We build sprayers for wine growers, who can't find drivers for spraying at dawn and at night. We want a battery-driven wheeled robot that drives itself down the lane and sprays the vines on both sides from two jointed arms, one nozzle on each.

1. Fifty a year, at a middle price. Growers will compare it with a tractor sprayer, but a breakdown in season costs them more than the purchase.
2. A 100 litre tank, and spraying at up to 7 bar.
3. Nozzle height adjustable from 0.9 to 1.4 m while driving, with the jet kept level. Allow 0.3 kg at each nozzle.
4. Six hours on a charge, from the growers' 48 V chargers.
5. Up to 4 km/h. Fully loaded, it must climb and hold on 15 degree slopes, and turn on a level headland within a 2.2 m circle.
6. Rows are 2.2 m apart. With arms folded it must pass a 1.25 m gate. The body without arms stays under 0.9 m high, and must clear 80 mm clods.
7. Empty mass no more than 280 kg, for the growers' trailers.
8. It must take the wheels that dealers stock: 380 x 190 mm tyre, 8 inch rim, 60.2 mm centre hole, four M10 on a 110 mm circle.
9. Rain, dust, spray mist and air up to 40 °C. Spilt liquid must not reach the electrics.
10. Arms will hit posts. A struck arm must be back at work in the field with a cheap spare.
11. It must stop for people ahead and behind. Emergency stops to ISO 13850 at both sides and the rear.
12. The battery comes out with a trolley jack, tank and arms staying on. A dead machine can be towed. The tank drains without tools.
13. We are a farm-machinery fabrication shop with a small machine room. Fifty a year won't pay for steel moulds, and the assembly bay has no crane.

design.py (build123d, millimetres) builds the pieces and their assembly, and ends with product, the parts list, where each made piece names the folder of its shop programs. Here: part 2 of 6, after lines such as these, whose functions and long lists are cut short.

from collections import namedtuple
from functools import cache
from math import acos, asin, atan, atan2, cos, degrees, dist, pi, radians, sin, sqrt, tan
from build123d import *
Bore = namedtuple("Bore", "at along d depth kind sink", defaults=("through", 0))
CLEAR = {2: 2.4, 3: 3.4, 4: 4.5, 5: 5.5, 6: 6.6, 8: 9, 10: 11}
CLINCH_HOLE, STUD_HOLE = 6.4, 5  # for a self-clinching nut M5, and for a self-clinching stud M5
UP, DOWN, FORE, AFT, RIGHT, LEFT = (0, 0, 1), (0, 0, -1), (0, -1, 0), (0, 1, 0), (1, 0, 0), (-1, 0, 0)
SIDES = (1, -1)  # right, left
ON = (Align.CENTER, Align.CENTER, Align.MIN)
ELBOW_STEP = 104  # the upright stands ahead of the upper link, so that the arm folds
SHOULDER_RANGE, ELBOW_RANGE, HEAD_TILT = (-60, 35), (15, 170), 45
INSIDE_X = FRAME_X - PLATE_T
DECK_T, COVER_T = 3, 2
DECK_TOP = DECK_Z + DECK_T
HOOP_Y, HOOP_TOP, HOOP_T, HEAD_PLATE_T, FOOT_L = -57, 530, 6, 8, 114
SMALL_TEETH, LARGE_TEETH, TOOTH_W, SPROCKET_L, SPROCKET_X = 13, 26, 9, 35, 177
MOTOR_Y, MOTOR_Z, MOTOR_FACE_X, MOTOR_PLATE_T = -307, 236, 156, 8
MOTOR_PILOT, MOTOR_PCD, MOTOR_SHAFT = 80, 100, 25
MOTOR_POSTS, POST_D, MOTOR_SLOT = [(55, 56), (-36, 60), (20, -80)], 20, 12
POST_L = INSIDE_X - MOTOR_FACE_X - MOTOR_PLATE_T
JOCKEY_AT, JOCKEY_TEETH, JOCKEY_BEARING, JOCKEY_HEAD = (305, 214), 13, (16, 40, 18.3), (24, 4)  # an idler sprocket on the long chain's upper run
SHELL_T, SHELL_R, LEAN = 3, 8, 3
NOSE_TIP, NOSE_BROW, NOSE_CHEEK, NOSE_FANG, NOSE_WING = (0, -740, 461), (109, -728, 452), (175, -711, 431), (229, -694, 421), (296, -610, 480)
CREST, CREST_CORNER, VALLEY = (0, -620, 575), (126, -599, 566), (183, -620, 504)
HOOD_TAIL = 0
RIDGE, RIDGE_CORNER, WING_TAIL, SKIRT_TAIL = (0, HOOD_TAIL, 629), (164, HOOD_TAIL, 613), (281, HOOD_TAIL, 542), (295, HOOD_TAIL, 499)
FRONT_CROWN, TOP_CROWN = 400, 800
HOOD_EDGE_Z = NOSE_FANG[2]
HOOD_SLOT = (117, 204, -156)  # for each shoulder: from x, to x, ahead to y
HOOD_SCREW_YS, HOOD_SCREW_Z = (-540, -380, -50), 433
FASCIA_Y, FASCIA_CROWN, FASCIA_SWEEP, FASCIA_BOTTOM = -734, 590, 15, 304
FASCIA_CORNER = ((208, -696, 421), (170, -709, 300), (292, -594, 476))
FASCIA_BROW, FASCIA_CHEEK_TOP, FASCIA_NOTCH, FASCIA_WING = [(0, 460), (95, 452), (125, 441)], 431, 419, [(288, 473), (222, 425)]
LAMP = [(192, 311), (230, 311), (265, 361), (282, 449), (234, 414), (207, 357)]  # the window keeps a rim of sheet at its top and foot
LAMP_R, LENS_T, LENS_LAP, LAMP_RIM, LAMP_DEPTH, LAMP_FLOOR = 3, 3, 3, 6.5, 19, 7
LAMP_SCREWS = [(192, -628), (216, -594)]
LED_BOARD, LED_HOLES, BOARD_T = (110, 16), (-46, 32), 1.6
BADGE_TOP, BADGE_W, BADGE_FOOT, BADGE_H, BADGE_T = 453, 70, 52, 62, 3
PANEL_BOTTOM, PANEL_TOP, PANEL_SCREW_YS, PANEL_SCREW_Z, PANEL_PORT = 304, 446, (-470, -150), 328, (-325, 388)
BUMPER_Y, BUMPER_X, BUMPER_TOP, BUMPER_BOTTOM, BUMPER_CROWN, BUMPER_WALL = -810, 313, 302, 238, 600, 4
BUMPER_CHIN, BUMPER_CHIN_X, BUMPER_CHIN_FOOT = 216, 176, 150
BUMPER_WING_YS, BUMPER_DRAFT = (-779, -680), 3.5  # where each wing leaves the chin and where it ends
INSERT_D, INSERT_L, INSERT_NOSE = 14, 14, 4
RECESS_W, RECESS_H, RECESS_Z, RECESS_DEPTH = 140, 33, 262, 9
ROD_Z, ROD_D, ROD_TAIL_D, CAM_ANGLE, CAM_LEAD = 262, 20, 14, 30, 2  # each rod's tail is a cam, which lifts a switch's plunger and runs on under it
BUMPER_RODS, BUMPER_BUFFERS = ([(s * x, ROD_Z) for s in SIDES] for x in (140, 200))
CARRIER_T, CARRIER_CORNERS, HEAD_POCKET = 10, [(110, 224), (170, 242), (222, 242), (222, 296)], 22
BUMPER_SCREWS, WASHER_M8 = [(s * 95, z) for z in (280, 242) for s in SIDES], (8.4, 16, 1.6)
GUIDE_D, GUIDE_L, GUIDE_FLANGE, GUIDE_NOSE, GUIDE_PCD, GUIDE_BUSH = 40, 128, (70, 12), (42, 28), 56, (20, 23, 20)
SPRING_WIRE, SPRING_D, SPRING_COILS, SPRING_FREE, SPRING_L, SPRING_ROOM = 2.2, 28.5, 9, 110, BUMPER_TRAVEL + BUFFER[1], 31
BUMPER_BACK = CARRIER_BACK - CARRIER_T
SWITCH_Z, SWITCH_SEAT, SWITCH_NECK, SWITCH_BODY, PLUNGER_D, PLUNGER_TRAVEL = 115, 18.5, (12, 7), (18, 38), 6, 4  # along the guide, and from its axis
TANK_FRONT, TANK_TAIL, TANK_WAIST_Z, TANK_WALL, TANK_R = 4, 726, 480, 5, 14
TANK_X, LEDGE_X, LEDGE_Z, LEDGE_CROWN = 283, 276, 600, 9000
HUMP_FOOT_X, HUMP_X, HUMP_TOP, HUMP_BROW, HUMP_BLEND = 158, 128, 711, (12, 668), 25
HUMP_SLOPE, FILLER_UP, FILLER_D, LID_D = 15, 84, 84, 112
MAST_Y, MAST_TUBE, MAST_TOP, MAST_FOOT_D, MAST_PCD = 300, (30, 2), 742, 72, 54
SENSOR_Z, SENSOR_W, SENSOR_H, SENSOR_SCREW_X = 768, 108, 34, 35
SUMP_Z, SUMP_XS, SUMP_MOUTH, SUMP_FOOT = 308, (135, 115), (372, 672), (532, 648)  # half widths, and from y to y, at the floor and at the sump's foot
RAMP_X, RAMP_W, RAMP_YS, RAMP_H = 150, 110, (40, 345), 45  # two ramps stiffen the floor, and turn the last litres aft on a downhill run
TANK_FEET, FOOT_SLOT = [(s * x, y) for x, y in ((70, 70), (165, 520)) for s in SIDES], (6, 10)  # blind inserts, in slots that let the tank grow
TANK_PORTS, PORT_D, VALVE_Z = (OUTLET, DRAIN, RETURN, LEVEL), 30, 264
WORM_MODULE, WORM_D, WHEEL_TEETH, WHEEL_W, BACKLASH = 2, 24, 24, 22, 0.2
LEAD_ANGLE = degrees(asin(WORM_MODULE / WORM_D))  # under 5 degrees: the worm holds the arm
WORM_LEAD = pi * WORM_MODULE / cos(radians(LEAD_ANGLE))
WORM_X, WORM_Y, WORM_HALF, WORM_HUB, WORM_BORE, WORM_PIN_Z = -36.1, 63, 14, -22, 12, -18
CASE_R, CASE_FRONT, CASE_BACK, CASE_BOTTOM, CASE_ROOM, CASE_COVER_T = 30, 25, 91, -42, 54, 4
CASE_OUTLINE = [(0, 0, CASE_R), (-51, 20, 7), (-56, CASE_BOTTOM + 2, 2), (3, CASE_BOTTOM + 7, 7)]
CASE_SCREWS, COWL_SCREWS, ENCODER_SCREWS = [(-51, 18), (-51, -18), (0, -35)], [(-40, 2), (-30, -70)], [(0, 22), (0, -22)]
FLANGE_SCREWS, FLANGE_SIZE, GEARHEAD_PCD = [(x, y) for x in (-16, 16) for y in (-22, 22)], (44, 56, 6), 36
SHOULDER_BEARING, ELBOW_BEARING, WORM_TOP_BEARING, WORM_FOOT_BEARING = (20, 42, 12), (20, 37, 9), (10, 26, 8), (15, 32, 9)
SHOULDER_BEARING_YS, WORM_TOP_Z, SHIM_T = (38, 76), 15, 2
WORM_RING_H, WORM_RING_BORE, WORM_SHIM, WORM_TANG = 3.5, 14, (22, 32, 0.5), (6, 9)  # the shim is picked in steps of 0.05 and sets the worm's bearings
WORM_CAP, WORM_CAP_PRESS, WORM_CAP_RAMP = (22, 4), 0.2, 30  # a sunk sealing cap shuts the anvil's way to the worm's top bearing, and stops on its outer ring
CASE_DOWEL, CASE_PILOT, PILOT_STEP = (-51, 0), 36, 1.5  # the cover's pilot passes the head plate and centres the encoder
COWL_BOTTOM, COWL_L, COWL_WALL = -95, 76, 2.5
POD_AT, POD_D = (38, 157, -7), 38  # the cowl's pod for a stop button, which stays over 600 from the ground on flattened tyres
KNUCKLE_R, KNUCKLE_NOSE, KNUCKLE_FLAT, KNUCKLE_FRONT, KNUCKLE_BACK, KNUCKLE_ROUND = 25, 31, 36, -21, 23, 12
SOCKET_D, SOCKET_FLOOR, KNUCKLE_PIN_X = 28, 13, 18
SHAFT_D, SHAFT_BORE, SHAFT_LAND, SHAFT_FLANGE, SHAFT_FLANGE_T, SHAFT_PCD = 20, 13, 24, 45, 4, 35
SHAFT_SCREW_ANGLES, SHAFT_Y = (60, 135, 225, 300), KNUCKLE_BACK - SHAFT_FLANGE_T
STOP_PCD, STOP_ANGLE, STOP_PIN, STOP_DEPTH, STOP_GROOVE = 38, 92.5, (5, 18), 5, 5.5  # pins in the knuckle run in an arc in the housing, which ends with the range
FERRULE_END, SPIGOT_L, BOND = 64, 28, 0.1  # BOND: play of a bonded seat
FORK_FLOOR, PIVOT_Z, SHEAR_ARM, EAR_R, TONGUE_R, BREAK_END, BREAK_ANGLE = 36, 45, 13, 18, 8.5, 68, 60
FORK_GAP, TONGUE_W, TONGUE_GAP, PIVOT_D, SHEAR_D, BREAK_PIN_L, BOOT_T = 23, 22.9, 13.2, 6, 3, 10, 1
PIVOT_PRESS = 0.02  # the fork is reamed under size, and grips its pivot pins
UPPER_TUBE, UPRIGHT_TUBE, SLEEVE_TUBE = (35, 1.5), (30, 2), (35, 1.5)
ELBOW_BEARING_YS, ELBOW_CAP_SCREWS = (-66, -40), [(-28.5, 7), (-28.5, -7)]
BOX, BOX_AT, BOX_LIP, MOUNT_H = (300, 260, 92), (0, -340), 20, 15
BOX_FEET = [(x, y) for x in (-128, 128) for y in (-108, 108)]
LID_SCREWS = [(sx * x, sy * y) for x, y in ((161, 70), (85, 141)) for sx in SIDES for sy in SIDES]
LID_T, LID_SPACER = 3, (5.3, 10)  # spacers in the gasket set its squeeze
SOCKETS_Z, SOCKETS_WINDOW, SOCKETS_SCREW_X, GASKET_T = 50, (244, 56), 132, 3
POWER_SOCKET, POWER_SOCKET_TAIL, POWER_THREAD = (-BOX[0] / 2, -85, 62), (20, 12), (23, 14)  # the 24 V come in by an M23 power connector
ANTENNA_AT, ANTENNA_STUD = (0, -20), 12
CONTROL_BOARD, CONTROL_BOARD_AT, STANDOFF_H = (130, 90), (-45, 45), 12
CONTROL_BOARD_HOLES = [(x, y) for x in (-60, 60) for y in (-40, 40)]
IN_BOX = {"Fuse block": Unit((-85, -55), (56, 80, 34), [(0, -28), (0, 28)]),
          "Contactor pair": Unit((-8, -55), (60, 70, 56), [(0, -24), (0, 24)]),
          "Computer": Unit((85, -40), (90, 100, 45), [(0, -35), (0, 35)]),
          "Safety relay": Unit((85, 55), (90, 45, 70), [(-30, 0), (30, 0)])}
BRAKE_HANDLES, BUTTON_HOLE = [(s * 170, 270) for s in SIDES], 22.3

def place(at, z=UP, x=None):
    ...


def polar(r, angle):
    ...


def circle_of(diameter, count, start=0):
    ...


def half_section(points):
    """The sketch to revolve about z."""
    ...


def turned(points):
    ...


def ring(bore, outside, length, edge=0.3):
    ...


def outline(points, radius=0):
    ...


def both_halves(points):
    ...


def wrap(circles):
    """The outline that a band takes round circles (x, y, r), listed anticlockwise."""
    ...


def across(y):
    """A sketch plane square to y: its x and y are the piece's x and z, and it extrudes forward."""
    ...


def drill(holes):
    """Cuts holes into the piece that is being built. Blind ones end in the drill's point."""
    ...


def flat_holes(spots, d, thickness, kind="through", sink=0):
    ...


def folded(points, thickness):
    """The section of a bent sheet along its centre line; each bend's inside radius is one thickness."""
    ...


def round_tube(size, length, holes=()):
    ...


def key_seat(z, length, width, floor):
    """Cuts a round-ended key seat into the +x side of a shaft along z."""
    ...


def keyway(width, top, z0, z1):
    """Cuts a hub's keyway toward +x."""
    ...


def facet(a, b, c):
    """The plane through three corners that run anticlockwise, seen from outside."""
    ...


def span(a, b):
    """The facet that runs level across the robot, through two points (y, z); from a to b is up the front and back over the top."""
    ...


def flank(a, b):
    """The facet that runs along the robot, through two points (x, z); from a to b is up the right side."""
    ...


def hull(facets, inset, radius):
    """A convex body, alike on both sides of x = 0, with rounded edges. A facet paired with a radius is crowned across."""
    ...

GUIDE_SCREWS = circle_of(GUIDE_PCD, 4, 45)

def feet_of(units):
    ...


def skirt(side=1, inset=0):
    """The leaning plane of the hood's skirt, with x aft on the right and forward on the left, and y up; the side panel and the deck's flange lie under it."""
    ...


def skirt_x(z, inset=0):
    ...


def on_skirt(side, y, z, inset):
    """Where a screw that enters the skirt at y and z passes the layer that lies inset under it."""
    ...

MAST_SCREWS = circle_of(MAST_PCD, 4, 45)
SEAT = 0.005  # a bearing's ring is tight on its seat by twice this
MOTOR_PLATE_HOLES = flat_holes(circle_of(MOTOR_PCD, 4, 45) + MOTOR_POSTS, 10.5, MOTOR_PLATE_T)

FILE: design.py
def make_motor_plate():
    with BuildPart() as part:
        extrude(wrap([(*MOTOR_POSTS[0], 16), (*MOTOR_POSTS[1], 12), (-35, 35, 20), (-35, -35, 20), (*MOTOR_POSTS[2], 16), (40, -35, 20)]), amount=MOTOR_PLATE_T)
        drill(flat_holes([(0, 0)], MOTOR_PILOT + 0.4, MOTOR_PLATE_T) + MOTOR_PLATE_HOLES)
    return part.part


POST_PROFILE = [(0, 0), (POST_D / 2, 0, 0.5), (POST_D / 2, POST_L, 0.5), (0, POST_L)]
POST_HOLES = [Bore((0, 0, POST_L), DOWN, 10, 22, "tapped blind"), Bore((0, 0, 0), UP, 10, 20, "tapped blind")]


def make_motor_post():
    with BuildPart() as part:
        revolve(half_section(POST_PROFILE), Axis.Z)
        drill(POST_HOLES)
    return part.part


LONG_CHAIN_X = SPROCKET_X + SPROCKET_L - TOOTH_W / 2
JOCKEY_X, JOCKEY_R = LONG_CHAIN_X - JOCKEY_BEARING[2] / 2, JOCKEY_BEARING[0] / 2 - 0.02
JOCKEY_L = INSIDE_X - JOCKEY_X - 0.65  # short of the side plate, so that the bolt clamps the bearing's ring
JOCKEY_SPACER = (JOCKEY_BEARING[0] + 0.1, 36, INSIDE_X - JOCKEY_X - JOCKEY_BEARING[2])
JOCKEY_SPACER_PROFILE = ring(*JOCKEY_SPACER, 0.5)
JOCKEY_PIN_PROFILE = [(0, -JOCKEY_HEAD[1]), (JOCKEY_HEAD[0] / 2, -JOCKEY_HEAD[1], 0.5), (JOCKEY_HEAD[0] / 2, 0), (JOCKEY_R, 0), (JOCKEY_R, JOCKEY_L, 0.5), (0, JOCKEY_L)]
JOCKEY_PIN_HOLE = Bore((0, 0, JOCKEY_L), DOWN, 10, 19, "tapped blind")


def make_jockey_spacer():
    return turned(JOCKEY_SPACER_PROFILE)


def make_jockey_pin():
    """Its bolt clamps the idler's bearing and the spacer to the side plate."""
    with BuildPart() as part:
        revolve(half_section(JOCKEY_PIN_PROFILE), Axis.Z)
        drill([JOCKEY_PIN_HOLE])
    return part.part


# ======== Nose: the hood is vacuum formed, and the fascia stands under its brow

@cache
def hood_form(inset):
    """The raised centre and the two wings, run on past the trim lines."""
    ends = [Plane((0, 0, HOOD_EDGE_Z - 20), z_dir=DOWN), span((HOOD_TAIL + 20, 630), (HOOD_TAIL + 40, 400))]
    centre = [(span(NOSE_TIP[1:], CREST[1:]), FRONT_CROWN), (span(CREST[1:], RIDGE[1:]), TOP_CROWN), facet(NOSE_BROW, NOSE_CHEEK, CREST_CORNER),
              facet(CREST_CORNER, VALLEY, RIDGE_CORNER), flank((240, 400), (230, 500))]
    wings = [facet(NOSE_FANG, NOSE_WING, VALLEY), facet(VALLEY, NOSE_WING, WING_TAIL), facet(NOSE_WING, SKIRT_TAIL, WING_TAIL), skirt(), span((-728, 400), (-600, 520))]
    return hull(centre + ends, inset, SHELL_R) + hull(wings + ends, inset, SHELL_R)


def hood_plan():
    """What the router leaves of the hood, seen from above."""
    fang, (inner, outer, ahead) = NOSE_FANG[:2], HOOD_SLOT
    wing = Vector(fang) + (Vector(NOSE_WING[:2]) - Vector(fang)) * 1.2
    with BuildSketch() as plan:
        with BuildLine():
            ThreePointArc((-fang[0], fang[1]), NOSE_TIP[:2], fang)
            Polyline(*both_halves([fang, (wing.X, wing.Y), (wing.X, HOOD_TAIL)]))
        make_face()
        with Locations(*((s * (inner + outer) / 2, HOOD_TAIL) for s in SIDES)):
            RectangleRounded(outer - inner, 2 * (HOOD_TAIL - ahead), 8, mode=Mode.SUBTRACT)
    return plan.sketch.face()


HOOD_HOLES = [Bore(on_skirt(s, y, HOOD_SCREW_Z, 0), -skirt(s).z_dir, 7, SHELL_T + 1) for s in SIDES for y in HOOD_SCREW_YS]  # wide, so that the hood can grow in the sun


def make_hood():
    with BuildPart() as part:
        add(hood_form(0))
        add(hood_form(SHELL_T), mode=Mode.SUBTRACT)
        extrude(Plane.XY.offset(HOOD_EDGE_Z) * hood_plan(), amount=300, dir=UP, mode=Mode.INTERSECT)
        drill(HOOD_HOLES)
    return part.part


def behind_fascia(x, z, inset=SHELL_T):
    """The point inside the fascia's right corner that lies at x and z."""
    wall = facet(*FASCIA_CORNER).offset(-inset)
    at, way = wall.origin, wall.z_dir
    return Vector(x, at.Y - (way.X * (x - at.X) + way.Z * (z - at.Z)) / way.Y, z)


# The right lamp's own frame: on the inside of the fascia, x up along the lamp, z outward
LAMP_PLANE = Plane(behind_fascia(237, 372), x_dir=behind_fascia(259, 418) - behind_fascia(213, 322), z_dir=facet(*FASCIA_CORNER).z_dir)


def lamp_outline(margin):
    corners = [LAMP_PLANE.to_local_coords(behind_fascia(x, z)) for x, z in LAMP]
    with BuildSketch() as sketch:
        add(outline([(p.X, p.Y) for p in corners], LAMP_R))
        offset(amount=margin)
    return sketch.sketch.face()


CHEEK = Plane(Vector(0, FASCIA_Y + FASCIA_CROWN) + Vector(polar(FASCIA_CROWN, FASCIA_SWEEP - 90)), x_dir=polar(1, FASCIA_SWEEP), z_dir=polar(1, FASCIA_SWEEP - 90))


def make_fascia():
    """One sheet, bent hot: a crown, and on each side a flat cheek, a slanted bend, and the corner with the lamp's window."""
    corner = facet(*FASCIA_CORNER)
    crease = CHEEK.offset(-SHELL_R).intersect(corner.offset(-SHELL_R))
    low, high = (crease.intersect(Plane.XY.offset(z)) for z in (FASCIA_BOTTOM, FASCIA_NOTCH))
    brow = [*FASCIA_BROW, (CHEEK.origin.X, FASCIA_CHEEK_TOP)]
    wing = [behind_fascia(x, z, 0) for x, z in (*((skirt_x(z, SHELL_T + 0.8), z) for z in (FASCIA_BOTTOM - 1, PANEL_TOP)), *FASCIA_WING)]
    sheet = lambda *corners: Face(Wire.make_polygon(corners))
    with BuildPart() as part:
        with BuildSketch():
            with Locations((0, FASCIA_Y + FASCIA_CROWN)):
                Circle(FASCIA_CROWN)
                Circle(FASCIA_CROWN - SHELL_T, mode=Mode.SUBTRACT)
            add(outline([(0, FASCIA_Y + FASCIA_CROWN), (0, 2 * FASCIA_Y), tuple(CHEEK.offset(FASCIA_CROWN).origin)[:2]]), mode=Mode.INTERSECT)
        extrude(amount=NOSE_TIP[2])
        extrude(across(0) * outline([*brow, (NOSE_CHEEK[0], FASCIA_CHEEK_TOP), (NOSE_CHEEK[0], FASCIA_BOTTOM), (0, FASCIA_BOTTOM)]), amount=-2 * FASCIA_Y, mode=Mode.INTERSECT)
        edges = [CHEEK.origin + (0, 0, z) for z in (FASCIA_CHEEK_TOP, FASCIA_BOTTOM)]
        extrude(sheet(*edges, *(end + CHEEK.z_dir * SHELL_R for end in (low, high))), amount=SHELL_T, dir=-CHEEK.z_dir)
        section = sheet(*(end + CHEEK.z_dir * r for end, r in ((low, SHELL_R), (high, SHELL_R), (high, SHELL_R - SHELL_T), (low, SHELL_R - SHELL_T))))
        revolve(section, Axis(low, high - low), CHEEK.z_dir.get_angle(corner.z_dir))
        extrude(sheet(*wing, *(end + corner.z_dir * SHELL_R for end in (high, low))), amount=SHELL_T, dir=-corner.z_dir)
        extrude(LAMP_PLANE * lamp_outline(0), amount=2 * SHELL_T, both=True, mode=Mode.SUBTRACT)
        mirror(about=Plane.YZ)
    return part.part


def make_lamp_lens():
    with BuildPart() as part:
        extrude(lamp_outline(LENS_LAP), amount=LENS_T / 2, both=True)
    return part.part


LAMP_WIRE_X = LED_BOARD[0] / 2 - 9


@cache
def make_right_lamp_housing():
    """Bonded inside the fascia; its lug holds the fascia on the deck."""
    floor = LAMP_FLOOR - LAMP_DEPTH
    with BuildPart() as part:
        with BuildSketch(Plane.XY.offset(DECK_TOP)):
            along = (Vector(LAMP_SCREWS[1]) - Vector(LAMP_SCREWS[0])).normalized()
            out = Vector(along.Y, -along.X) * 18
            add(wrap([(*LAMP_SCREWS[1], 8), (*LAMP_SCREWS[0], 8), (*tuple(Vector(LAMP_SCREWS[0]) + out)[:2], 3), (*tuple(Vector(LAMP_SCREWS[1]) + out)[:2], 3)]))
        extrude(amount=8)
        extrude(LAMP_PLANE * lamp_outline(LAMP_RIM), amount=LAMP_DEPTH, dir=-LAMP_PLANE.z_dir)
        extrude(LAMP_PLANE * lamp_outline(LENS_LAP + 0.3), amount=LENS_T, dir=-LAMP_PLANE.z_dir, mode=Mode.SUBTRACT)
        extrude(LAMP_PLANE * lamp_outline(0.5), amount=-floor, dir=-LAMP_PLANE.z_dir, mode=Mode.SUBTRACT)
        drill([Bore(LAMP_PLANE.from_local_coords((x, 0, floor)), -LAMP_PLANE.z_dir, 2.3, LAMP_FLOOR - 1.3) for x in LED_HOLES])
        drill([Bore(LAMP_PLANE.from_local_coords((LAMP_WIRE_X, 0, floor)), -LAMP_PLANE.z_dir, 6, LAMP_FLOOR)])
        drill([Bore((x, y, DECK_TOP + 8), DOWN, 6, 8) for x, y in LAMP_SCREWS])
    return part.part


def make_left_lamp_housing():
    with BuildPart() as part:
        add(make_right_lamp_housing())
        mirror(about=Plane.YZ, mode=Mode.REPLACE)
    return part.part


def circuit_board(size, holes):
    with BuildPart() as part:
        with BuildSketch():
            RectangleRounded(*size, 2)
        extrude(amount=BOARD_T)
        drill(flat_holes(holes, 3.2, BOARD_T))
    return part.part


def make_lamp_board():
    return circuit_board(LED_BOARD, [(x, 0) for x in LED_HOLES])


def make_control_board():
    return circuit_board(CONTROL_BOARD, CONTROL_BOARD_HOLES)


def make_badge():
    """A plain shield with a raised rim; its back follows the fascia."""
    shield = both_halves([(BADGE_FOOT / 2, BADGE_TOP - BADGE_H), (BADGE_W / 2, BADGE_TOP)])
    with BuildPart() as part:
        extrude(across(FASCIA_Y + 3) * outline(shield, 4), amount=3 + BADGE_T)
        with BuildSketch(across(FASCIA_Y - BADGE_T)):
            add(outline(shield))
            offset(amount=-7)
        extrude(amount=-1.2, mode=Mode.SUBTRACT)
        with Locations((0, FASCIA_Y + FASCIA_CROWN, BADGE_TOP)):
            Cylinder(FASCIA_CROWN, 4 * BADGE_H, rotation=(0, 0, 90), mode=Mode.SUBTRACT)
    return part.part


def up_panel(z):
    """A height on the robot as a distance up the leaning side panel."""
    return z / cos(radians(LEAN))


def make_side_panel():
    """Drawn flat: x runs aft and y up. Its port takes the isolator on the right and the charging socket on the left."""
    front = [(behind_fascia(skirt_x(z, SHELL_T), z).Y + 3, up_panel(z)) for z in (PANEL_TOP, PANEL_BOTTOM)]
    with BuildPart() as part:
        extrude(outline([*front, (HOOD_TAIL, up_panel(PANEL_BOTTOM)), (HOOD_TAIL, up_panel(PANEL_TOP))], 2), amount=COVER_T)
        drill(flat_holes([(y, up_panel(PANEL_SCREW_Z)) for y in PANEL_SCREW_YS], CLEAR[5], COVER_T))
        drill(flat_holes([(y, up_panel(HOOD_SCREW_Z)) for y in HOOD_SCREW_YS], CLINCH_HOLE, COVER_T))
        drill(flat_holes([(PANEL_PORT[0], up_panel(PANEL_PORT[1]))], 30.4, COVER_T))
    return part.part


# ======== Bumper and tank: rotationally moulded, with even walls

def insert_pocket(inset, d=INSERT_D):
    """The pin that forms an insert's pocket, and with an inset the wall that grows round it."""
    with BuildPart() as part:
        with Locations((0, 0, -1)):
            Cylinder(d / 2 + inset, INSERT_L + 1 + inset, align=ON)
        fillet(part.edges().sort_by(Axis.Z)[-1], INSERT_NOSE + inset)
        if inset:
            with Locations((0, 0, inset - 1)):
                Cone(d / 2 + inset + 2, d / 2 + inset - 1, 3, align=ON)  # the melt fills the corner at its foot
    return part.part


@cache
def bumper_form(inset):
    back, draft, (root, tip) = Plane((0, BUMPER_BACK, 0), z_dir=AFT), BUMPER_DRAFT, BUMPER_WING_YS
    nose = lambda y: (span((y, 200), (y, 300)), BUMPER_CROWN)
    wings = [nose(BUMPER_Y + 4), back, span((BUMPER_Y, BUMPER_TOP - draft), (BUMPER_BACK, BUMPER_TOP)), span((BUMPER_BACK, BUMPER_BOTTOM - draft), (BUMPER_Y, BUMPER_BOTTOM)),
             facet((BUMPER_CHIN_X, root, 200), (BUMPER_X, tip, 200), (BUMPER_CHIN_X, root, 300)), facet((BUMPER_X, tip, 200), (BUMPER_X + 0.5, BUMPER_BACK, 200), (BUMPER_X, tip, 300)),
             facet((BUMPER_X - 28, tip - 30, BUMPER_BOTTOM), (BUMPER_X - 26, BUMPER_BACK, BUMPER_BOTTOM), (BUMPER_X, tip - 30, BUMPER_BOTTOM + 38))]
    chin = [nose(BUMPER_Y), back, span((BUMPER_Y, BUMPER_TOP - draft - 1), (BUMPER_BACK, BUMPER_TOP - 1)),
            span((BUMPER_BACK, BUMPER_CHIN - draft), (BUMPER_Y, BUMPER_CHIN)), facet((BUMPER_CHIN_X, BUMPER_Y, 200), (BUMPER_CHIN_X + draft, BUMPER_BACK, 200), (BUMPER_CHIN_X, BUMPER_Y, 300)),
            facet((BUMPER_CHIN_FOOT, BUMPER_Y, BUMPER_CHIN), (BUMPER_CHIN_FOOT + 5, BUMPER_BACK, BUMPER_CHIN), (BUMPER_CHIN_X, BUMPER_Y, BUMPER_CHIN + 27))]
    floor, top, bottom, slope = BUMPER_Y + RECESS_DEPTH, RECESS_Z + RECESS_H / 2, RECESS_Z - RECESS_H / 2, 0.3
    recess = [Plane((0, floor, 0), z_dir=AFT), Plane((0, BUMPER_Y - 20, 0), z_dir=FORE), Plane((0, BUMPER_Y, top), z_dir=(0, slope, 1)),
              Plane((0, BUMPER_Y, bottom), z_dir=(0, slope, -1)), Plane((RECESS_W / 2, BUMPER_Y, 0), z_dir=(1, slope, 0))]
    with BuildPart() as part:
        add(hull(wings, inset, SHELL_R))
        add(hull(chin, inset, SHELL_R))
        add(hull(recess, -inset, 2), mode=Mode.SUBTRACT)
        add([place((x, BUMPER_BACK, z), FORE) * insert_pocket(inset, d) for spots, d in ((BUMPER_SCREWS, INSERT_D), (BUMPER_RODS, HEAD_POCKET)) for x, z in spots], mode=Mode.SUBTRACT)
    return part.part


BUMPER_VENT = [Bore((0, BUMPER_BACK, ROD_Z), FORE, 6, BUMPER_WALL + 1)]


def make_bumper():
    with BuildPart() as part:
        add(bumper_form(0))
        add(bumper_form(BUMPER_WALL), mode=Mode.SUBTRACT)
        drill(BUMPER_VENT)
    return part.part


def make_bumper_spring():
    return bush(SPRING_D - 2 * SPRING_WIRE, SPRING_D, SPRING_L)


CARRIER_HOLES = flat_holes(BUMPER_RODS + BUMPER_SCREWS, CLEAR[10], CARRIER_T)  # wide on the inserts' screws, so that the moulding can grow


def make_bumper_carrier():
    """Drawn flat: y is up. It ties the two rods, so that a push on a wing or on the chin moves both."""
    with BuildPart() as part:
        extrude(outline(both_halves(CARRIER_CORNERS), 5), amount=CARRIER_T)
        drill(CARRIER_HOLES)
    return part.part

ROD_L, CAM_FOOT = SPRING_L + GUIDE_L, SPRING_L + SWITCH_Z - CAM_LEAD
CAM_TOP = CAM_FOOT - (ROD_D - ROD_TAIL_D) / 2 / tan(radians(CAM_ANGLE))
ROD_PROFILE = [(0, 0), (ROD_D / 2, 0, 0.5), (ROD_D / 2, CAM_TOP), (ROD_TAIL_D / 2, CAM_FOOT), (ROD_TAIL_D / 2, ROD_L, 0.5), (0, ROD_L)]
ROD_HOLES = [Bore((0, 0, ROD_L), DOWN, 10, 20, "tapped blind"), Bore((0, 0, 0), UP, 10, 20, "tapped blind")]


def make_bumper_rod():
    """Along z from the carrier aft. The washer on its tail holds the bumper against the spring."""
    with BuildPart() as part:
        revolve(half_section(ROD_PROFILE), Axis.Z)
        drill(ROD_HOLES)
    return part.part


GUIDE_BORE, GUIDE_SEAT, GUIDE_BUSH_ZS = ROD_D + 1, GUIDE_BUSH[1] / 2, (0, SWITCH_Z - 9 - GUIDE_BUSH[2])
GUIDE_REAR_SEAT = GUIDE_BUSH_ZS[1] + GUIDE_BUSH[2]
GUIDE_PROFILE = [(SPRING_ROOM / 2, -GUIDE_NOSE[1], 1), (GUIDE_NOSE[0] / 2, -GUIDE_NOSE[1], 0.5), (GUIDE_NOSE[0] / 2, -GUIDE_FLANGE[1], 1), (GUIDE_FLANGE[0] / 2, -GUIDE_FLANGE[1], 1), (GUIDE_FLANGE[0] / 2, 0),
                 (GUIDE_D / 2, 0), (GUIDE_D / 2, GUIDE_L, 1), (GUIDE_SEAT + 0.5, GUIDE_L, 0.5), (GUIDE_SEAT + 0.5, GUIDE_REAR_SEAT + 1), (GUIDE_SEAT, GUIDE_REAR_SEAT), (GUIDE_SEAT, GUIDE_BUSH_ZS[1]),
                 (GUIDE_BORE / 2, GUIDE_BUSH_ZS[1]), (GUIDE_BORE / 2, GUIDE_BUSH[2]), (GUIDE_SEAT, GUIDE_BUSH[2]), (GUIDE_SEAT, 0, 0.4), (SPRING_ROOM / 2, 0)]
GUIDE_HOLES = [Bore((x, y, -GUIDE_FLANGE[1]), UP, 6, GUIDE_FLANGE[1], "tapped") for x, y in GUIDE_SCREWS]
SWITCH_HOLE, SWITCH_FLAT = Bore((SWITCH_SEAT, 0, SWITCH_Z), LEFT, SWITCH_NECK[0], SWITCH_SEAT - GUIDE_SEAT + 1.5, "tapped"), SWITCH_BODY[0] + 2


def make_bumper_guide():
    """Along z from the front plate aft. Its nose houses the spring and is the bumper's hard stop; the switch stands on its flat, square to the stroke."""
    with BuildPart() as part:
        revolve(half_section(GUIDE_PROFILE), Axis.Z)
        with Locations((SWITCH_SEAT, 0, SWITCH_Z)):
            Box(GUIDE_D, GUIDE_D, SWITCH_FLAT, align=(Align.MIN, Align.CENTER, Align.CENTER), mode=Mode.SUBTRACT)
        drill([*GUIDE_HOLES, SWITCH_HOLE])
    return part.part


FILLER = Plane(Vector(0, *HUMP_BROW) + Vector(0, *polar(FILLER_UP, HUMP_SLOPE)), x_dir=RIGHT, z_dir=(0, *polar(1, 90 + HUMP_SLOPE)))


def mast_well(inset):
    """The well that the mast stands in, and the low collar round its mouth. It ties the tank's top to its floor."""
    wall = [(58, DECK_TOP - 10), (44, DECK_TOP + 6), (21, TANK_WAIST_Z), (26, HUMP_TOP - 2), (44, HUMP_TOP + 20)]
    with BuildPart() as well:
        revolve(half_section([(0, wall[0][1]), *((r + inset * grow, z) for (r, z), grow in zip(wall, (1.33, 1.1, 1, 1.08, 1.3))), (0, wall[-1][1])]), Axis.Z)
    with BuildPart() as collar:
        revolve(half_section([(0, HUMP_TOP - 12), (100 - 2.2 * inset, HUMP_TOP - 12), (56 - 0.23 * inset, HUMP_TOP + 9 - inset), (0, HUMP_TOP + 9 - inset)]), Axis.Z)
    return [Pos(0, MAST_Y) * shape.part for shape in (well, collar)]


@cache
def tank_form(inset):
    crest_y = HUMP_BROW[0] + (HUMP_TOP - HUMP_BROW[1]) / tan(radians(HUMP_SLOPE))
    waist, ledge = (TANK_X, TANK_WAIST_Z), (LEDGE_X, LEDGE_Z)
    tub = [Plane((0, 0, DECK_TOP), z_dir=DOWN), flank((TANK_X - 14, DECK_TOP), waist), flank(waist, ledge), (Plane((0, (TANK_FRONT + TANK_TAIL) / 2, LEDGE_Z + 8), x_dir=AFT), LEDGE_CROWN),
           span((TANK_FRONT + 4, DECK_TOP), (TANK_FRONT, TANK_WAIST_Z)), span((TANK_FRONT, TANK_WAIST_Z), (TANK_FRONT + 4, LEDGE_Z)),
           span((TANK_TAIL - 35, LEDGE_Z), (TANK_TAIL, TANK_WAIST_Z)), span((TANK_TAIL, TANK_WAIST_Z), (TANK_TAIL - 4, DECK_TOP)),
           facet((TANK_X, TANK_TAIL - 70, TANK_WAIST_Z), (TANK_X - 45, TANK_TAIL, TANK_WAIST_Z), (LEDGE_X, TANK_TAIL - 130, LEDGE_Z))]
    base = Plane((0, 0, LEDGE_Z - 60), z_dir=DOWN)
    front = span((HUMP_BROW[0] - 2, LEDGE_Z), HUMP_BROW)
    hump = [base, front, FILLER, Plane((0, 0, HUMP_TOP), z_dir=UP), flank((HUMP_FOOT_X, LEDGE_Z), (HUMP_X, HUMP_TOP)), span((500, HUMP_TOP), (640, LEDGE_Z)),
            facet((66, *HUMP_BROW), (HUMP_X + 20, HUMP_BROW[0] + 14, HUMP_BROW[1] - 14), (HUMP_X, crest_y, HUMP_TOP))]
    ramp_foot, ramp_top = (RAMP_YS[0], DECK_TOP), (RAMP_YS[0] + 15, DECK_TOP + RAMP_H)
    ramp = [Plane((0, 0, DECK_TOP - 30), z_dir=DOWN), flank((RAMP_W / 2, DECK_TOP), (RAMP_W / 2 - 8, DECK_TOP + RAMP_H)), span(ramp_foot, ramp_top), span(ramp_top, (RAMP_YS[1], DECK_TOP))]
    sump = [Plane((0, 0, SUMP_Z), z_dir=DOWN), Plane((0, 0, DECK_TOP + 40), z_dir=UP), flank((SUMP_XS[1], SUMP_Z), (SUMP_XS[0], DECK_TOP)),
            span((SUMP_FOOT[0], SUMP_Z), (SUMP_MOUTH[0], DECK_TOP)), span((SUMP_MOUTH[1], DECK_TOP), (SUMP_FOOT[1], SUMP_Z))]
    well, collar = mast_well(inset)
    with BuildPart() as part:
        for facets in (tub, hump):
            add(hull(facets, inset, TANK_R))
        fillet(part.edges(Select.NEW).sort_by(Axis.X).sort_by(Axis.Y), HUMP_BLEND + inset)
        add([Pos(s * RAMP_X, 0) * hull(ramp, -inset, SHELL_R) for s in SIDES], mode=Mode.SUBTRACT)
        floor = part.faces().filter_by(Plane.XY).sort_by(Axis.Z)[0]
        mouths = ShapeList(edge for mouth in floor.inner_wires() for edge in mouth.edges())
        fillet(mouths.sort_by(Axis.X).sort_by(SortBy.LENGTH, reverse=True), SHELL_R - inset)
        add(hull(sump, inset, TANK_R))
        add([Pos(x, y, DECK_TOP) * insert_pocket(inset) for x, y in TANK_FEET], mode=Mode.SUBTRACT)
        add(collar)
        add(well, mode=Mode.SUBTRACT)
    return part.part


TANK_HOLES = [Bore((x, y, SUMP_Z), UP, PORT_D, TANK_WALL + 1) for x, y in TANK_PORTS]


def make_tank():
    with BuildPart() as part:
        add(tank_form(0))
        add(tank_form(TANK_WALL), mode=Mode.SUBTRACT)
        drill([*TANK_HOLES, Bore(FILLER.origin, -FILLER.z_dir, FILLER_D, TANK_WALL + 1)])
    return part.part


MAST_FOOT_T = 8
MAST_L, MAST_SPIGOT = MAST_TOP - DECK_TOP - MAST_FOOT_T, (MAST_TUBE[0] - 2 * MAST_TUBE[1] - BOND) / 2
MAST_FOOT_PROFILE = [(9, 0, 3), (MAST_FOOT_D / 2, 0, 0.5), (MAST_FOOT_D / 2, MAST_FOOT_T, 1), (MAST_SPIGOT, MAST_FOOT_T), (MAST_SPIGOT, MAST_FOOT_T + 35, 1), (9, MAST_FOOT_T + 35, 0.5)]
MAST_PIN_Z = 18  # a pin at each end of the mast keeps the sensor head facing ahead
MAST_FOOT_HOLES = flat_holes(MAST_SCREWS, 6, MAST_FOOT_T, "tapped") + [Bore((0, -MAST_SPIGOT, MAST_FOOT_T + MAST_PIN_Z), AFT, 4, 5, "reamed")]


def make_mast_foot():
    with BuildPart() as part:
        revolve(half_section(MAST_FOOT_PROFILE), Axis.Z)
        drill(MAST_FOOT_HOLES)
    return part.part


SENSOR_BASE_H, SENSOR_SOCKET, SENSOR_HUB_R = SENSOR_Z - MAST_TOP, 18, 22
MAST_HOLES = [Bore((0, -MAST_TUBE[0] / 2, z), AFT, 4, MAST_TUBE[1] + 1, "reamed") for z in (MAST_PIN_Z, MAST_L - SENSOR_SOCKET / 2)]


def make_mast():
    return round_tube(MAST_TUBE, MAST_L, MAST_HOLES)


MAST_SEAT = MAST_TUBE[0] / 2 + 0.1
SENSOR_BASE_PROFILE = [(MAST_SEAT, -SENSOR_SOCKET, 0.8), (SENSOR_HUB_R, -SENSOR_SOCKET, 1), (SENSOR_HUB_R, 2), (SENSOR_W / 2 - 7, 2, 2), (SENSOR_W / 2 - 4, SENSOR_BASE_H / 2 - 2),
                       (SENSOR_W / 2 - 4, SENSOR_BASE_H, 0.5), (10, SENSOR_BASE_H, 0.5), (10, 0), (MAST_SEAT, 0)]
SENSOR_BASE_HOLES = [Bore((s * SENSOR_SCREW_X, 0, SENSOR_BASE_H), DOWN, CLEAR[5], SENSOR_BASE_H - 2) for s in SIDES]
SENSOR_BASE_HOLES += [Bore((0, SENSOR_HUB_R, -SENSOR_SOCKET / 2), FORE, 6, 9, "tapped"), Bore((0, -SENSOR_HUB_R, -SENSOR_SOCKET / 2), AFT, 4, 8, "reamed")]


def make_sensor_base():
    with BuildPart() as part:
        revolve(half_section(SENSOR_BASE_PROFILE), Axis.Z)
        drill(SENSOR_BASE_HOLES)
    return part.part


# ======== Control box

def make_control_box():
    """Folded from one blank, with walls that meet at their inner edges."""
    # The four corners and their relief holes are welded shut with the rim; the beads aren't drawn
    (width, length, height), t = BOX, COVER_T
    relief, gap = 2 * t + 1, 0.3
    with BuildPart() as part:
        for plane, half, other in ((Plane.XZ, width / 2, length / 2), (Plane.YZ, length / 2, width / 2)):
            wall = [(half - t / 2, t / 2), (half - t / 2, height - t)]
            extrude(plane * folded([*((-x, z) for x, z in wall[::-1]), *wall], t), amount=other - relief, both=True)
            with BuildSketch(plane), Locations(*((s * (half - t / 2), (relief + height - t) / 2) for s in SIDES)):
                Rectangle(t, height - t - relief)
            extrude(amount=other - t - gap, both=True)
        for side in SIDES:
            with BuildSketch(Plane((0, side * length / 2, SOCKETS_Z), x_dir=RIGHT, z_dir=(0, -side, 0))):
                RectangleRounded(*SOCKETS_WINDOW, 4)
            extrude(amount=t, mode=Mode.SUBTRACT)
            drill([Bore((s * SOCKETS_SCREW_X, side * length / 2, SOCKETS_Z), (0, -side, 0), CLEAR[5], t) for s in SIDES])
        drill([Bore(POWER_SOCKET, RIGHT, POWER_SOCKET_TAIL[0] + 0.4, t)])
        drill(flat_holes(BOX_FEET, CLEAR[6], t) + flat_holes(feet_of(IN_BOX.values()), CLEAR[5], t) + flat_holes(STANDOFFS, 4.2, t))
    return part.part


STANDOFFS = [(CONTROL_BOARD_AT[0] + x, CONTROL_BOARD_AT[1] + y) for x, y in CONTROL_BOARD_HOLES]


def box_cover(thickness, hole, window=None):
    with BuildPart() as part:
        with BuildSketch():
            RectangleRounded(BOX[0] + 2 * BOX_LIP, BOX[1] + 2 * BOX_LIP, 22)
            if window:
                RectangleRounded(*window, 5, mode=Mode.SUBTRACT)
        extrude(amount=thickness)
        drill(flat_holes(LID_SCREWS, hole, thickness))
    return part.part


def make_box_rim():
    return box_cover(COVER_T, CLINCH_HOLE, [size - 2 * COVER_T for size in BOX[:2]])


def make_box_lid():
    with BuildPart() as part:
        add(box_cover(LID_T, CLEAR[5]))
        drill(flat_holes([ANTENNA_AT], ANTENNA_STUD + 0.4, LID_T))
    return part.part


def make_box_gasket():
    return box_cover(GASKET_T, LID_SPACER[1] + 0.4, BOX[:2])


# ======== Shoulder drive. The right side is drawn; the worm stands inboard of the wheel

def mirrored(shape, plane=Plane.YZ):
    with BuildPart() as part:
        add(shape)
        mirror(about=plane, mode=Mode.REPLACE)
    return part.part


WHEEL_ROOM, SHOULDER_SEAT = CASE_ROOM / 2, SHOULDER_BEARING[1] / 2 - SEAT
CASE_FLOOR, SEAL_D = SHOULDER_BEARING_YS[0] + SHOULDER_BEARING[2], 35
WORM_SHIM_Z = CASE_BOTTOM + WORM_RING_H
WORM_FOOT_Z, WORM_ROOM = WORM_SHIM_Z + WORM_SHIM[2] + WORM_FOOT_BEARING[2], 30
CASE_WHEEL_BORE = [(0, CASE_FRONT), (SEAL_D / 2 + 0.5, CASE_FRONT), (SEAL_D / 2, CASE_FRONT + 0.5), (SEAL_D / 2, SHOULDER_BEARING_YS[0]), (SHOULDER_SEAT, SHOULDER_BEARING_YS[0]),
                   (SHOULDER_SEAT, CASE_FLOOR, 0.5), (WHEEL_ROOM, CASE_FLOOR), (WHEEL_ROOM, CASE_BACK - 0.5), (WHEEL_ROOM + 0.5, CASE_BACK), (0, CASE_BACK)]
FOOT_SEAT, TOP_SEAT = WORM_FOOT_BEARING[1] / 2 - SEAT, WORM_TOP_BEARING[1] / 2 - SEAT
WORM_CAP_Z = WORM_TOP_Z + WORM_TOP_BEARING[2]
WORM_CAP_MOUTH = WORM_CAP_Z + WORM_CAP[1] - 0.5  # the cap's lead-in starts here, and runs out in the gearcase's sloping top
WORM_CAP_MOUTH_R = WORM_CAP[0] / 2 + (CASE_R - WORM_CAP_MOUTH) * tan(radians(WORM_CAP_RAMP))
CASE_WORM_BORE = [(0, CASE_BOTTOM), (FOOT_SEAT + 0.5, CASE_BOTTOM), (FOOT_SEAT, CASE_BOTTOM + 0.5), (FOOT_SEAT, WORM_FOOT_Z), (WORM_ROOM / 2, WORM_FOOT_Z), (WORM_ROOM / 2, WORM_TOP_Z),
                  (TOP_SEAT, WORM_TOP_Z), (TOP_SEAT, WORM_CAP_Z), (WORM_CAP[0] / 2, WORM_CAP_Z), (WORM_CAP[0] / 2, WORM_CAP_MOUTH), (WORM_CAP_MOUTH_R, CASE_R), (0, CASE_R)]
CASE_HOLES = [Bore((x, CASE_BACK, z), FORE, 5, 11.5, "tapped blind") for x, z in CASE_SCREWS] + [Bore((CASE_DOWEL[0], CASE_BACK, CASE_DOWEL[1]), FORE, 5, 8, "reamed blind")]
CASE_FOOT_HOLES = [Bore((WORM_X + x, WORM_Y + y, CASE_BOTTOM), UP, 4, 9.5, "tapped blind") for x, y in FLANGE_SCREWS]
ALONG_Y = Rot(-90, 0, 0)  # lays a round piece's z along +y
SHOULDER_STOPS = [(way * STOP_ANGLE - SHOULDER_RANGE[1], way * STOP_ANGLE - SHOULDER_RANGE[0]) for way in SIDES]


def stop_arc(start, end, width=STOP_GROOVE):
    """The groove that a stop pin runs in, from one angle to the other."""
    with BuildSketch() as groove:
        SlotArc(CenterArc((0, 0), STOP_PCD / 2, start, end - start, mode=Mode.PRIVATE), width)
    return groove.sketch.face()


@cache
def make_right_gearcase():
    with BuildPart() as part:
        extrude(across(CASE_BACK) * wrap(CASE_OUTLINE), amount=CASE_BACK - CASE_FRONT)
        add(ALONG_Y * turned(CASE_WHEEL_BORE), mode=Mode.SUBTRACT)
        add(Pos(WORM_X, WORM_Y) * turned(CASE_WORM_BORE), mode=Mode.SUBTRACT)
        drill(CASE_HOLES + CASE_FOOT_HOLES)
        for arc in SHOULDER_STOPS:
            extrude(across(CASE_FRONT) * stop_arc(*arc), amount=STOP_DEPTH, dir=AFT, mode=Mode.SUBTRACT)
    return part.part


def make_left_gearcase():
    return mirrored(make_right_gearcase())


COVER_BACK, COVER_SPIGOT, COVER_RELIEF, RELIEF_DEPTH, COVER_BORE = CASE_BACK + CASE_COVER_T, CASE_ROOM - 0.04, 37, 1.5, 30
COWL_FRONT, COWL_SEAT = COVER_BACK + HEAD_PLATE_T, 6
PILOT_END = COWL_FRONT + PILOT_STEP
COVER_HOLES = [Bore((x, CASE_BACK, z), AFT, CLEAR[5], CASE_COVER_T) for x, z in CASE_SCREWS] + [Bore((CASE_DOWEL[0], CASE_BACK, CASE_DOWEL[1]), AFT, 5.1, CASE_COVER_T)]


@cache
def make_right_case_cover():
    front, shoulder = SHOULDER_BEARING_YS[1], SHOULDER_BEARING_YS[1] + SHOULDER_BEARING[2]
    with BuildPart() as part:
        extrude(across(COVER_BACK) * wrap(CASE_OUTLINE), amount=CASE_COVER_T)
        add(ALONG_Y * turned([(0, front), (COVER_SPIGOT / 2, front, 0.5), (COVER_SPIGOT / 2, CASE_BACK), (CASE_PILOT / 2, CASE_BACK), (CASE_PILOT / 2, PILOT_END, 0.5), (0, PILOT_END)]))
        add(ALONG_Y * turned([(0, front), (SHOULDER_SEAT + 0.5, front), (SHOULDER_SEAT, front + 0.5), (SHOULDER_SEAT, shoulder), (COVER_RELIEF / 2, shoulder), (COVER_RELIEF / 2, shoulder + RELIEF_DEPTH),
                              (COVER_BORE / 2, shoulder + RELIEF_DEPTH), (COVER_BORE / 2, PILOT_END), (0, PILOT_END)]), mode=Mode.SUBTRACT)
        drill(COVER_HOLES)
    return part.part


def make_left_case_cover():
    return mirrored(make_right_case_cover())


GEARHEAD_SCREWS = circle_of(GEARHEAD_PCD, 4, 45)
FLANGE_HOLES = flat_holes(FLANGE_SCREWS, CLEAR[4], FLANGE_SIZE[2]) + flat_holes(GEARHEAD_SCREWS, CLEAR[4], FLANGE_SIZE[2], sink=9)
GEARHEAD_PILOT, GEARHEAD_SHAFT = 24, 10
FLANGE_BORE = GEARHEAD_PILOT + 0.04


def make_motor_flange():
    with BuildPart() as part:
        with BuildSketch():
            RectangleRounded(*FLANGE_SIZE[:2], 4)
            Circle(FLANGE_BORE / 2, mode=Mode.SUBTRACT)
        extrude(amount=FLANGE_SIZE[2])
        drill(FLANGE_HOLES)
    return part.part


WORM_RING_PROFILE = [(WORM_RING_BORE / 2, -WORM_RING_H, 0.3), (GEARHEAD_PILOT / 2, -WORM_RING_H, 0.4), (GEARHEAD_PILOT / 2, 0), (FOOT_SEAT - 0.025, 0), (FOOT_SEAT - 0.025, WORM_RING_H, 0.4),
                     (WORM_RING_BORE / 2, WORM_RING_H, 0.3)]


def make_worm_ring():
    """Centres the motor's flange in the gearcase, and bears on the foot bearing's shim."""
    return turned(WORM_RING_PROFILE)


WORM_TIP, WORM_ROOT = WORM_D / 2 + WORM_MODULE, WORM_D / 2 - 1.25 * WORM_MODULE
WORM_END, WORM_STEP, WORM_NOSE = WORM_FOOT_Z - WORM_FOOT_BEARING[2] + 0.5, WORM_TOP_Z - 0.3, WORM_TOP_Z + WORM_TOP_BEARING[2] - 0.5
WORM_GAP = WORM_LEAD / 2 + BACKLASH - 2 * (WORM_D / 2 - WORM_ROOT) * tan(radians(20))  # the groove's width at its root
WORM_PROFILE = [(WORM_BORE / 2, WORM_HUB, 0.3), (9.3, WORM_HUB, 0.5), (9.3, -WORM_HALF), (WORM_TIP, -WORM_HALF, 1.5), (WORM_TIP, WORM_HALF, 1.5), (7.5, WORM_HALF), (7.5, WORM_TOP_Z), (WORM_BORE / 2, WORM_TOP_Z)]
WORM_SHAFT_PROFILE = [(0, WORM_END), (7.5 + SEAT, WORM_END, 0.5), (7.5 + SEAT, WORM_FOOT_Z), (9.3, WORM_FOOT_Z), (9.3, WORM_HUB), (WORM_BORE / 2 - 0.01, WORM_HUB),
                      (WORM_BORE / 2 - 0.01, WORM_STEP, 0.3), (5 + SEAT, WORM_STEP), (5 + SEAT, WORM_NOSE, 0.5), (0, WORM_NOSE)]
WORM_PIN_HOLE = Bore((WORM_BORE / 2, 0, WORM_PIN_Z), LEFT, 4, WORM_BORE, "reamed")


def make_worm_shaft():
    """The worm is pinned on it, and the gearhead's tang enters its slot."""
    with BuildPart() as part:
        revolve(half_section(WORM_SHAFT_PROFILE), Axis.Z)
        drill([WORM_PIN_HOLE])
        with Locations((0, 0, WORM_END)):
            Box(WORM_TANG[0], WORM_D, WORM_TANG[1], align=ON, mode=Mode.SUBTRACT)
    return part.part


def make_worm():
    """Single start, right hand, 20 degree flanks; bought hardened and ground, as a set with its wheel."""
    flank_at = lambda r: WORM_GAP / 2 + (r - WORM_ROOT) * tan(radians(20))
    groove = half_section([(WORM_ROOT, -flank_at(WORM_ROOT)), (WORM_TIP + 0.3, -flank_at(WORM_TIP + 0.3)), (WORM_TIP + 0.3, flank_at(WORM_TIP + 0.3)), (WORM_ROOT, flank_at(WORM_ROOT))])
    turn = Solid.sweep(groove.face(), Wire([Edge.make_helix(WORM_LEAD, WORM_LEAD, WORM_D / 2)]), is_frenet=True)
    with BuildPart() as part:
        add(Rot(0, 0, 90) * turned(WORM_PROFILE))
        for k in range(-3, 3):
            add(Pos(0, 0, k * WORM_LEAD) * turn, mode=Mode.SUBTRACT)
        drill([WORM_PIN_HOLE._replace(at=(WORM_TIP, 0, WORM_PIN_Z), depth=2 * WORM_TIP)])
    return part.part


def involute_flank(module, teeth, backlash, helix=0, dedendum=1.25, addendum=1):
    """One flank of a tooth that lies on +x, from root to tip: (radius, half the tooth's angle)."""
    pitch = module * teeth / 2 / cos(radians(helix))
    pressure = atan(tan(radians(20)) / cos(radians(helix)))
    base, root, tip = pitch * cos(pressure), pitch - dedendum * module, pitch + addendum * module
    involute = lambda angle: tan(angle) - angle
    half = lambda r: degrees(pi / 2 / teeth - backlash / 2 / pitch + involute(pressure) - involute(acos(min(base / r, 1))))
    start = max(base, root + 0.2)
    return [(r, half(r)) for r in (root, start, (start + tip) / 2, tip)]


WHEEL_BORE, WHEEL_KEYWAY = SHAFT_D + 0.04, SHAFT_D / 2 + 2
WHEEL_PITCH_R = WORM_MODULE * WHEEL_TEETH / 2 / cos(radians(LEAD_ANGLE))


def make_worm_wheel():
    """Throated, so that it meets the worm along lines."""
    # The flanks that wrap round the worm are drawn as a plain helix
    flank_points, step = involute_flank(WORM_MODULE, WHEEL_TEETH, BACKLASH, LEAD_ANGLE, addendum=1.25), 360 / WHEEL_TEETH
    twist = degrees(WHEEL_W * tan(radians(LEAD_ANGLE)) / WHEEL_PITCH_R)
    with BuildSketch(Plane.XY.offset(-WHEEL_W / 2)) as teeth:
        with BuildLine():
            for k in range(WHEEL_TEETH):
                rise, fall, after = ([polar(r, (k + n) * step + way * half - twist / 2) for r, half in flank_points] for n, way in ((0, -1), (0, 1), (1, -1)))
                for points in (rise, fall):
                    Line(*points[:2])
                    ThreePointArc(*points[1:])
                Line(rise[-1], fall[-1])
                Line(fall[0], after[0])
        make_face()
    with BuildPart() as part:
        add(Solid.extrude_linear_with_rotation(teeth.sketch.face(), (0, 0, 0), (0, 0, WHEEL_W), twist))
        Torus(-WORM_X, -WORM_X - WHEEL_PITCH_R - WORM_MODULE, rotation=(0, 0, step / 2), mode=Mode.SUBTRACT)
        Cylinder(WHEEL_BORE / 2, WHEEL_W, mode=Mode.SUBTRACT)
        keyway(6, WHEEL_KEYWAY, -WHEEL_W / 2, WHEEL_W / 2)
    return part.part


def cowl_outline(inset):
    with BuildSketch() as sketch:
        add(wrap(CASE_OUTLINE))
        add(outline([(-58, COWL_BOTTOM), (10, COWL_BOTTOM), (10, CASE_OUTLINE[3][1]), (-58, CASE_OUTLINE[3][1])]))
        if inset:
            offset(amount=-inset, kind=Kind.INTERSECTION)
    return sketch.sketch.face()


@cache
def make_right_cowl():
    """Covers the encoder and the loop of hose and cable behind the shoulder. Its pod takes a stop button."""
    back = COWL_FRONT + COWL_L
    with BuildPart() as part:
        extrude(across(back) * cowl_outline(0), amount=COWL_L)
        with Locations(place(POD_AT, LEFT)):
            Cylinder(POD_D / 2, POD_AT[0], align=ON)
        extrude(across(back - COWL_WALL) * cowl_outline(COWL_WALL), amount=COWL_L, mode=Mode.SUBTRACT)
        drill([Bore((0, *POD_AT[1:]), RIGHT, d, depth) for d, depth in ((POD_D - 2 * COWL_WALL, POD_AT[0] - COWL_WALL), (BUTTON_HOLE, POD_AT[0]))])
        with Locations((-24, COWL_FRONT + COWL_L / 2 - COWL_WALL, COWL_BOTTOM)):
            Box(68 - 2 * COWL_WALL, COWL_L, 4 * COWL_WALL, mode=Mode.SUBTRACT)
        with BuildSketch(across(back)), Locations(*COWL_SCREWS):
            Circle(7)
        extrude(amount=COWL_L)
        drill([Bore((x, back, z), FORE, d, depth) for x, z in COWL_SCREWS for d, depth in ((9.5, COWL_L - COWL_SEAT), (CLEAR[4], COWL_L))])
    return part.part


def make_left_cowl():
    return mirrored(make_right_cowl())


# ======== Knuckle and hollow shaft, at shoulder and elbow alike. The joint's axis is y, and the link lies along x

def teardrop(nose, flat):
    way = 1 if nose > 0 else -1
    return wrap([(0, 0, KNUCKLE_R), (nose, -way * flat / 2, 0), (nose, way * flat / 2, 0)])


SHAFT_SCREWS = [polar(SHAFT_PCD / 2, a) for a in SHAFT_SCREW_ANGLES]
KNUCKLE_WAY, KNUCKLE_WAY_X, KNUCKLE_THROAT, PIN_FLOOR = 22, -6, 22, 11
STOP_SPOTS, STOP_PIN_Y = [polar(STOP_PCD / 2, way * STOP_ANGLE) for way in SIDES], CASE_FRONT + STOP_DEPTH - 0.5 - STOP_PIN[1]
KNUCKLE_HOLES = [Bore((x, SHAFT_Y, z), FORE, 4, 9, "tapped blind") for x, z in SHAFT_SCREWS]
KNUCKLE_HOLES += [Bore((KNUCKLE_PIN_X, SHAFT_Y, 0), FORE, 4, 7, "reamed"), *(Bore((x, SHAFT_Y, z), FORE, STOP_PIN[0], SHAFT_Y - STOP_PIN_Y, "reamed blind") for x, z in STOP_SPOTS)]


def make_knuckle():
    """Hose and cable are threaded and coupled through its front, which a plug shuts."""
    with BuildPart() as part:
        extrude(across(KNUCKLE_BACK) * teardrop(KNUCKLE_NOSE, KNUCKLE_FLAT), amount=KNUCKLE_BACK - KNUCKLE_FRONT)
        fillet(part.edges().group_by(Axis.Y)[0].filter_by(lambda edge: edge.center().X < KNUCKLE_NOSE - 1), KNUCKLE_ROUND)
        drill([Bore((0, KNUCKLE_BACK, 0), FORE, SHAFT_FLANGE + 0.04, SHAFT_FLANGE_T), Bore((0, KNUCKLE_BACK, 0), FORE, KNUCKLE_THROAT, KNUCKLE_BACK - KNUCKLE_FRONT)])
        drill([Bore((KNUCKLE_NOSE, 0, 0), LEFT, SOCKET_D, KNUCKLE_NOSE - SOCKET_FLOOR, sink=SOCKET_D + 1), Bore((KNUCKLE_NOSE, 0, 0), LEFT, KNUCKLE_WAY, KNUCKLE_NOSE - KNUCKLE_WAY_X)])
        drill(KNUCKLE_HOLES)
    return part.part


def shaft_profile(clip, end):
    """Along z as the knuckle's y: flange, seal land, seat, and a groove for a circlip DIN 471 20 x 1.2."""
    seat, land = SHAFT_D / 2 + SEAT, SHOULDER_BEARING_YS[0]
    return [(SHAFT_BORE / 2, SHAFT_Y, 1), (SHAFT_FLANGE / 2, SHAFT_Y, 0.4), (SHAFT_FLANGE / 2, KNUCKLE_BACK), (SHAFT_LAND / 2, KNUCKLE_BACK), (SHAFT_LAND / 2, land, 0.4), (seat, land),
            (seat, clip), (9.5, clip), (9.5, clip + 1.3), (seat, clip + 1.3), (seat, end, 0.5), (SHAFT_BORE / 2, end, 1)]


BEVEL_BACK, BEVEL_L = ELBOW_BEARING_YS[1] + ELBOW_BEARING[2] + SHIM_T, 19.5
SHOULDER_CLIP, ELBOW_CLIP = SHOULDER_BEARING_YS[1] + SHOULDER_BEARING[2], ELBOW_STEP + BEVEL_BACK + BEVEL_L
SHOULDER_SHAFT_PROFILE, ELBOW_SHAFT_PROFILE = shaft_profile(SHOULDER_CLIP, COWL_FRONT + 10), shaft_profile(ELBOW_CLIP, ELBOW_CLIP + 3)
SHOULDER_KEY, ELBOW_KEY = (WORM_Y, 20, 6), (ELBOW_STEP + BEVEL_BACK + 9.5, 18, 6)  # middle, length and width; DIN 6885, low form
SHAFT_KEY_FLOOR = SHAFT_D / 2 - 2.2
SHAFT_HOLES = [Bore((x, y, KNUCKLE_BACK), DOWN, CLEAR[4], SHAFT_FLANGE_T, sink=9) for x, y in SHAFT_SCREWS]
SHAFT_HOLES += [Bore((KNUCKLE_PIN_X, 0, SHAFT_Y), UP, 4.1, SHAFT_FLANGE_T), *(Bore((x, -z, SHAFT_Y), UP, STOP_PIN[0] + 0.1, SHAFT_FLANGE_T) for x, z in STOP_SPOTS)]


def hollow_shaft(profile, key):
    with BuildPart() as part:
        revolve(half_section(profile), Axis.Z)
        key_seat(*key, SHAFT_KEY_FLOOR)
        drill(SHAFT_HOLES)
    return part.part


def make_shoulder_shaft():
    return hollow_shaft(SHOULDER_SHAFT_PROFILE, SHOULDER_KEY)


def make_elbow_shaft():
    return hollow_shaft(ELBOW_SHAFT_PROFILE, ELBOW_KEY)


# ======== Links. These lie along z, measured from the joint's axis; their pins are on the +x side, which faces aft

TUBE_PIN_Z, PIN_L, LINK_BORE = FERRULE_END + SPIGOT_L / 2, 6, 18
ROOT_PIN_HOLE = Bore((SOCKET_D / 2, 0, KNUCKLE_PIN_X), LEFT, 4, 6, "reamed")


def root_profile(tube):
    """The end that is bonded in a knuckle."""
    root = (SOCKET_D - BOND) / 2
    return [(LINK_BORE / 2, SOCKET_FLOOR + 0.5, 1), (root, SOCKET_FLOOR + 0.5, 0.5), (root, KNUCKLE_NOSE), (tube[0] / 2, KNUCKLE_NOSE, 0.5)]


def spigot_profile(tube, start):
    """The end that is bonded in a tube."""
    spigot, end = (tube[0] - 2 * tube[1] - BOND) / 2, start + SPIGOT_L
    return [(tube[0] / 2, start), (spigot, start), (spigot, end, 0.8), (LINK_BORE / 2, end, 1)]


def spigot_hole(tube, start):
    return Bore((tube[0] / 2 - tube[1], 0, start + SPIGOT_L / 2), LEFT, 4, tube[0] / 2 - tube[1] - 8, "reamed")


UPRIGHT_FERRULE_PROFILE = root_profile(UPRIGHT_TUBE) + spigot_profile(UPRIGHT_TUBE, FERRULE_END)
UPRIGHT_FERRULE_HOLES = [ROOT_PIN_HOLE, spigot_hole(UPRIGHT_TUBE, FERRULE_END)]


def make_upright_ferrule():
    with BuildPart() as part:
        revolve(half_section(UPRIGHT_FERRULE_PROFILE), Axis.Z)
        drill(UPRIGHT_FERRULE_HOLES)
    return part.part


LINK_R, EAR_END, TONGUE_NOSE = UPPER_TUBE[0] / 2, PIVOT_Z + EAR_R, PIVOT_Z - TONGUE_R
TONGUE_ROOT = EAR_END + 0.5
FORK_PROFILE = [*root_profile(UPPER_TUBE), (LINK_R, EAR_END), (LINK_BORE / 2, EAR_END)]
UPPER_FERRULE_PROFILE = [(SHAFT_BORE / 2, TONGUE_NOSE), (LINK_R, TONGUE_NOSE), *spigot_profile(UPPER_TUBE, BREAK_END), (LINK_BORE / 2, BREAK_END + 3), (SHAFT_BORE / 2, BREAK_END)]
BREAK_PINS = [(PIVOT_D, PIVOT_Z), (SHEAR_D, PIVOT_Z + SHEAR_ARM)]

def break_holes(top, play):
    """In each ear: the pivot, and the shear pin."""
    return [Bore((0, s * top, z), (0, -s, 0), d + play * (d == PIVOT_D), 6.5, "reamed") for s in SIDES for d, z in BREAK_PINS]


FORK_HOLES = [ROOT_PIN_HOLE, *break_holes(LINK_R, -PIVOT_PRESS)]
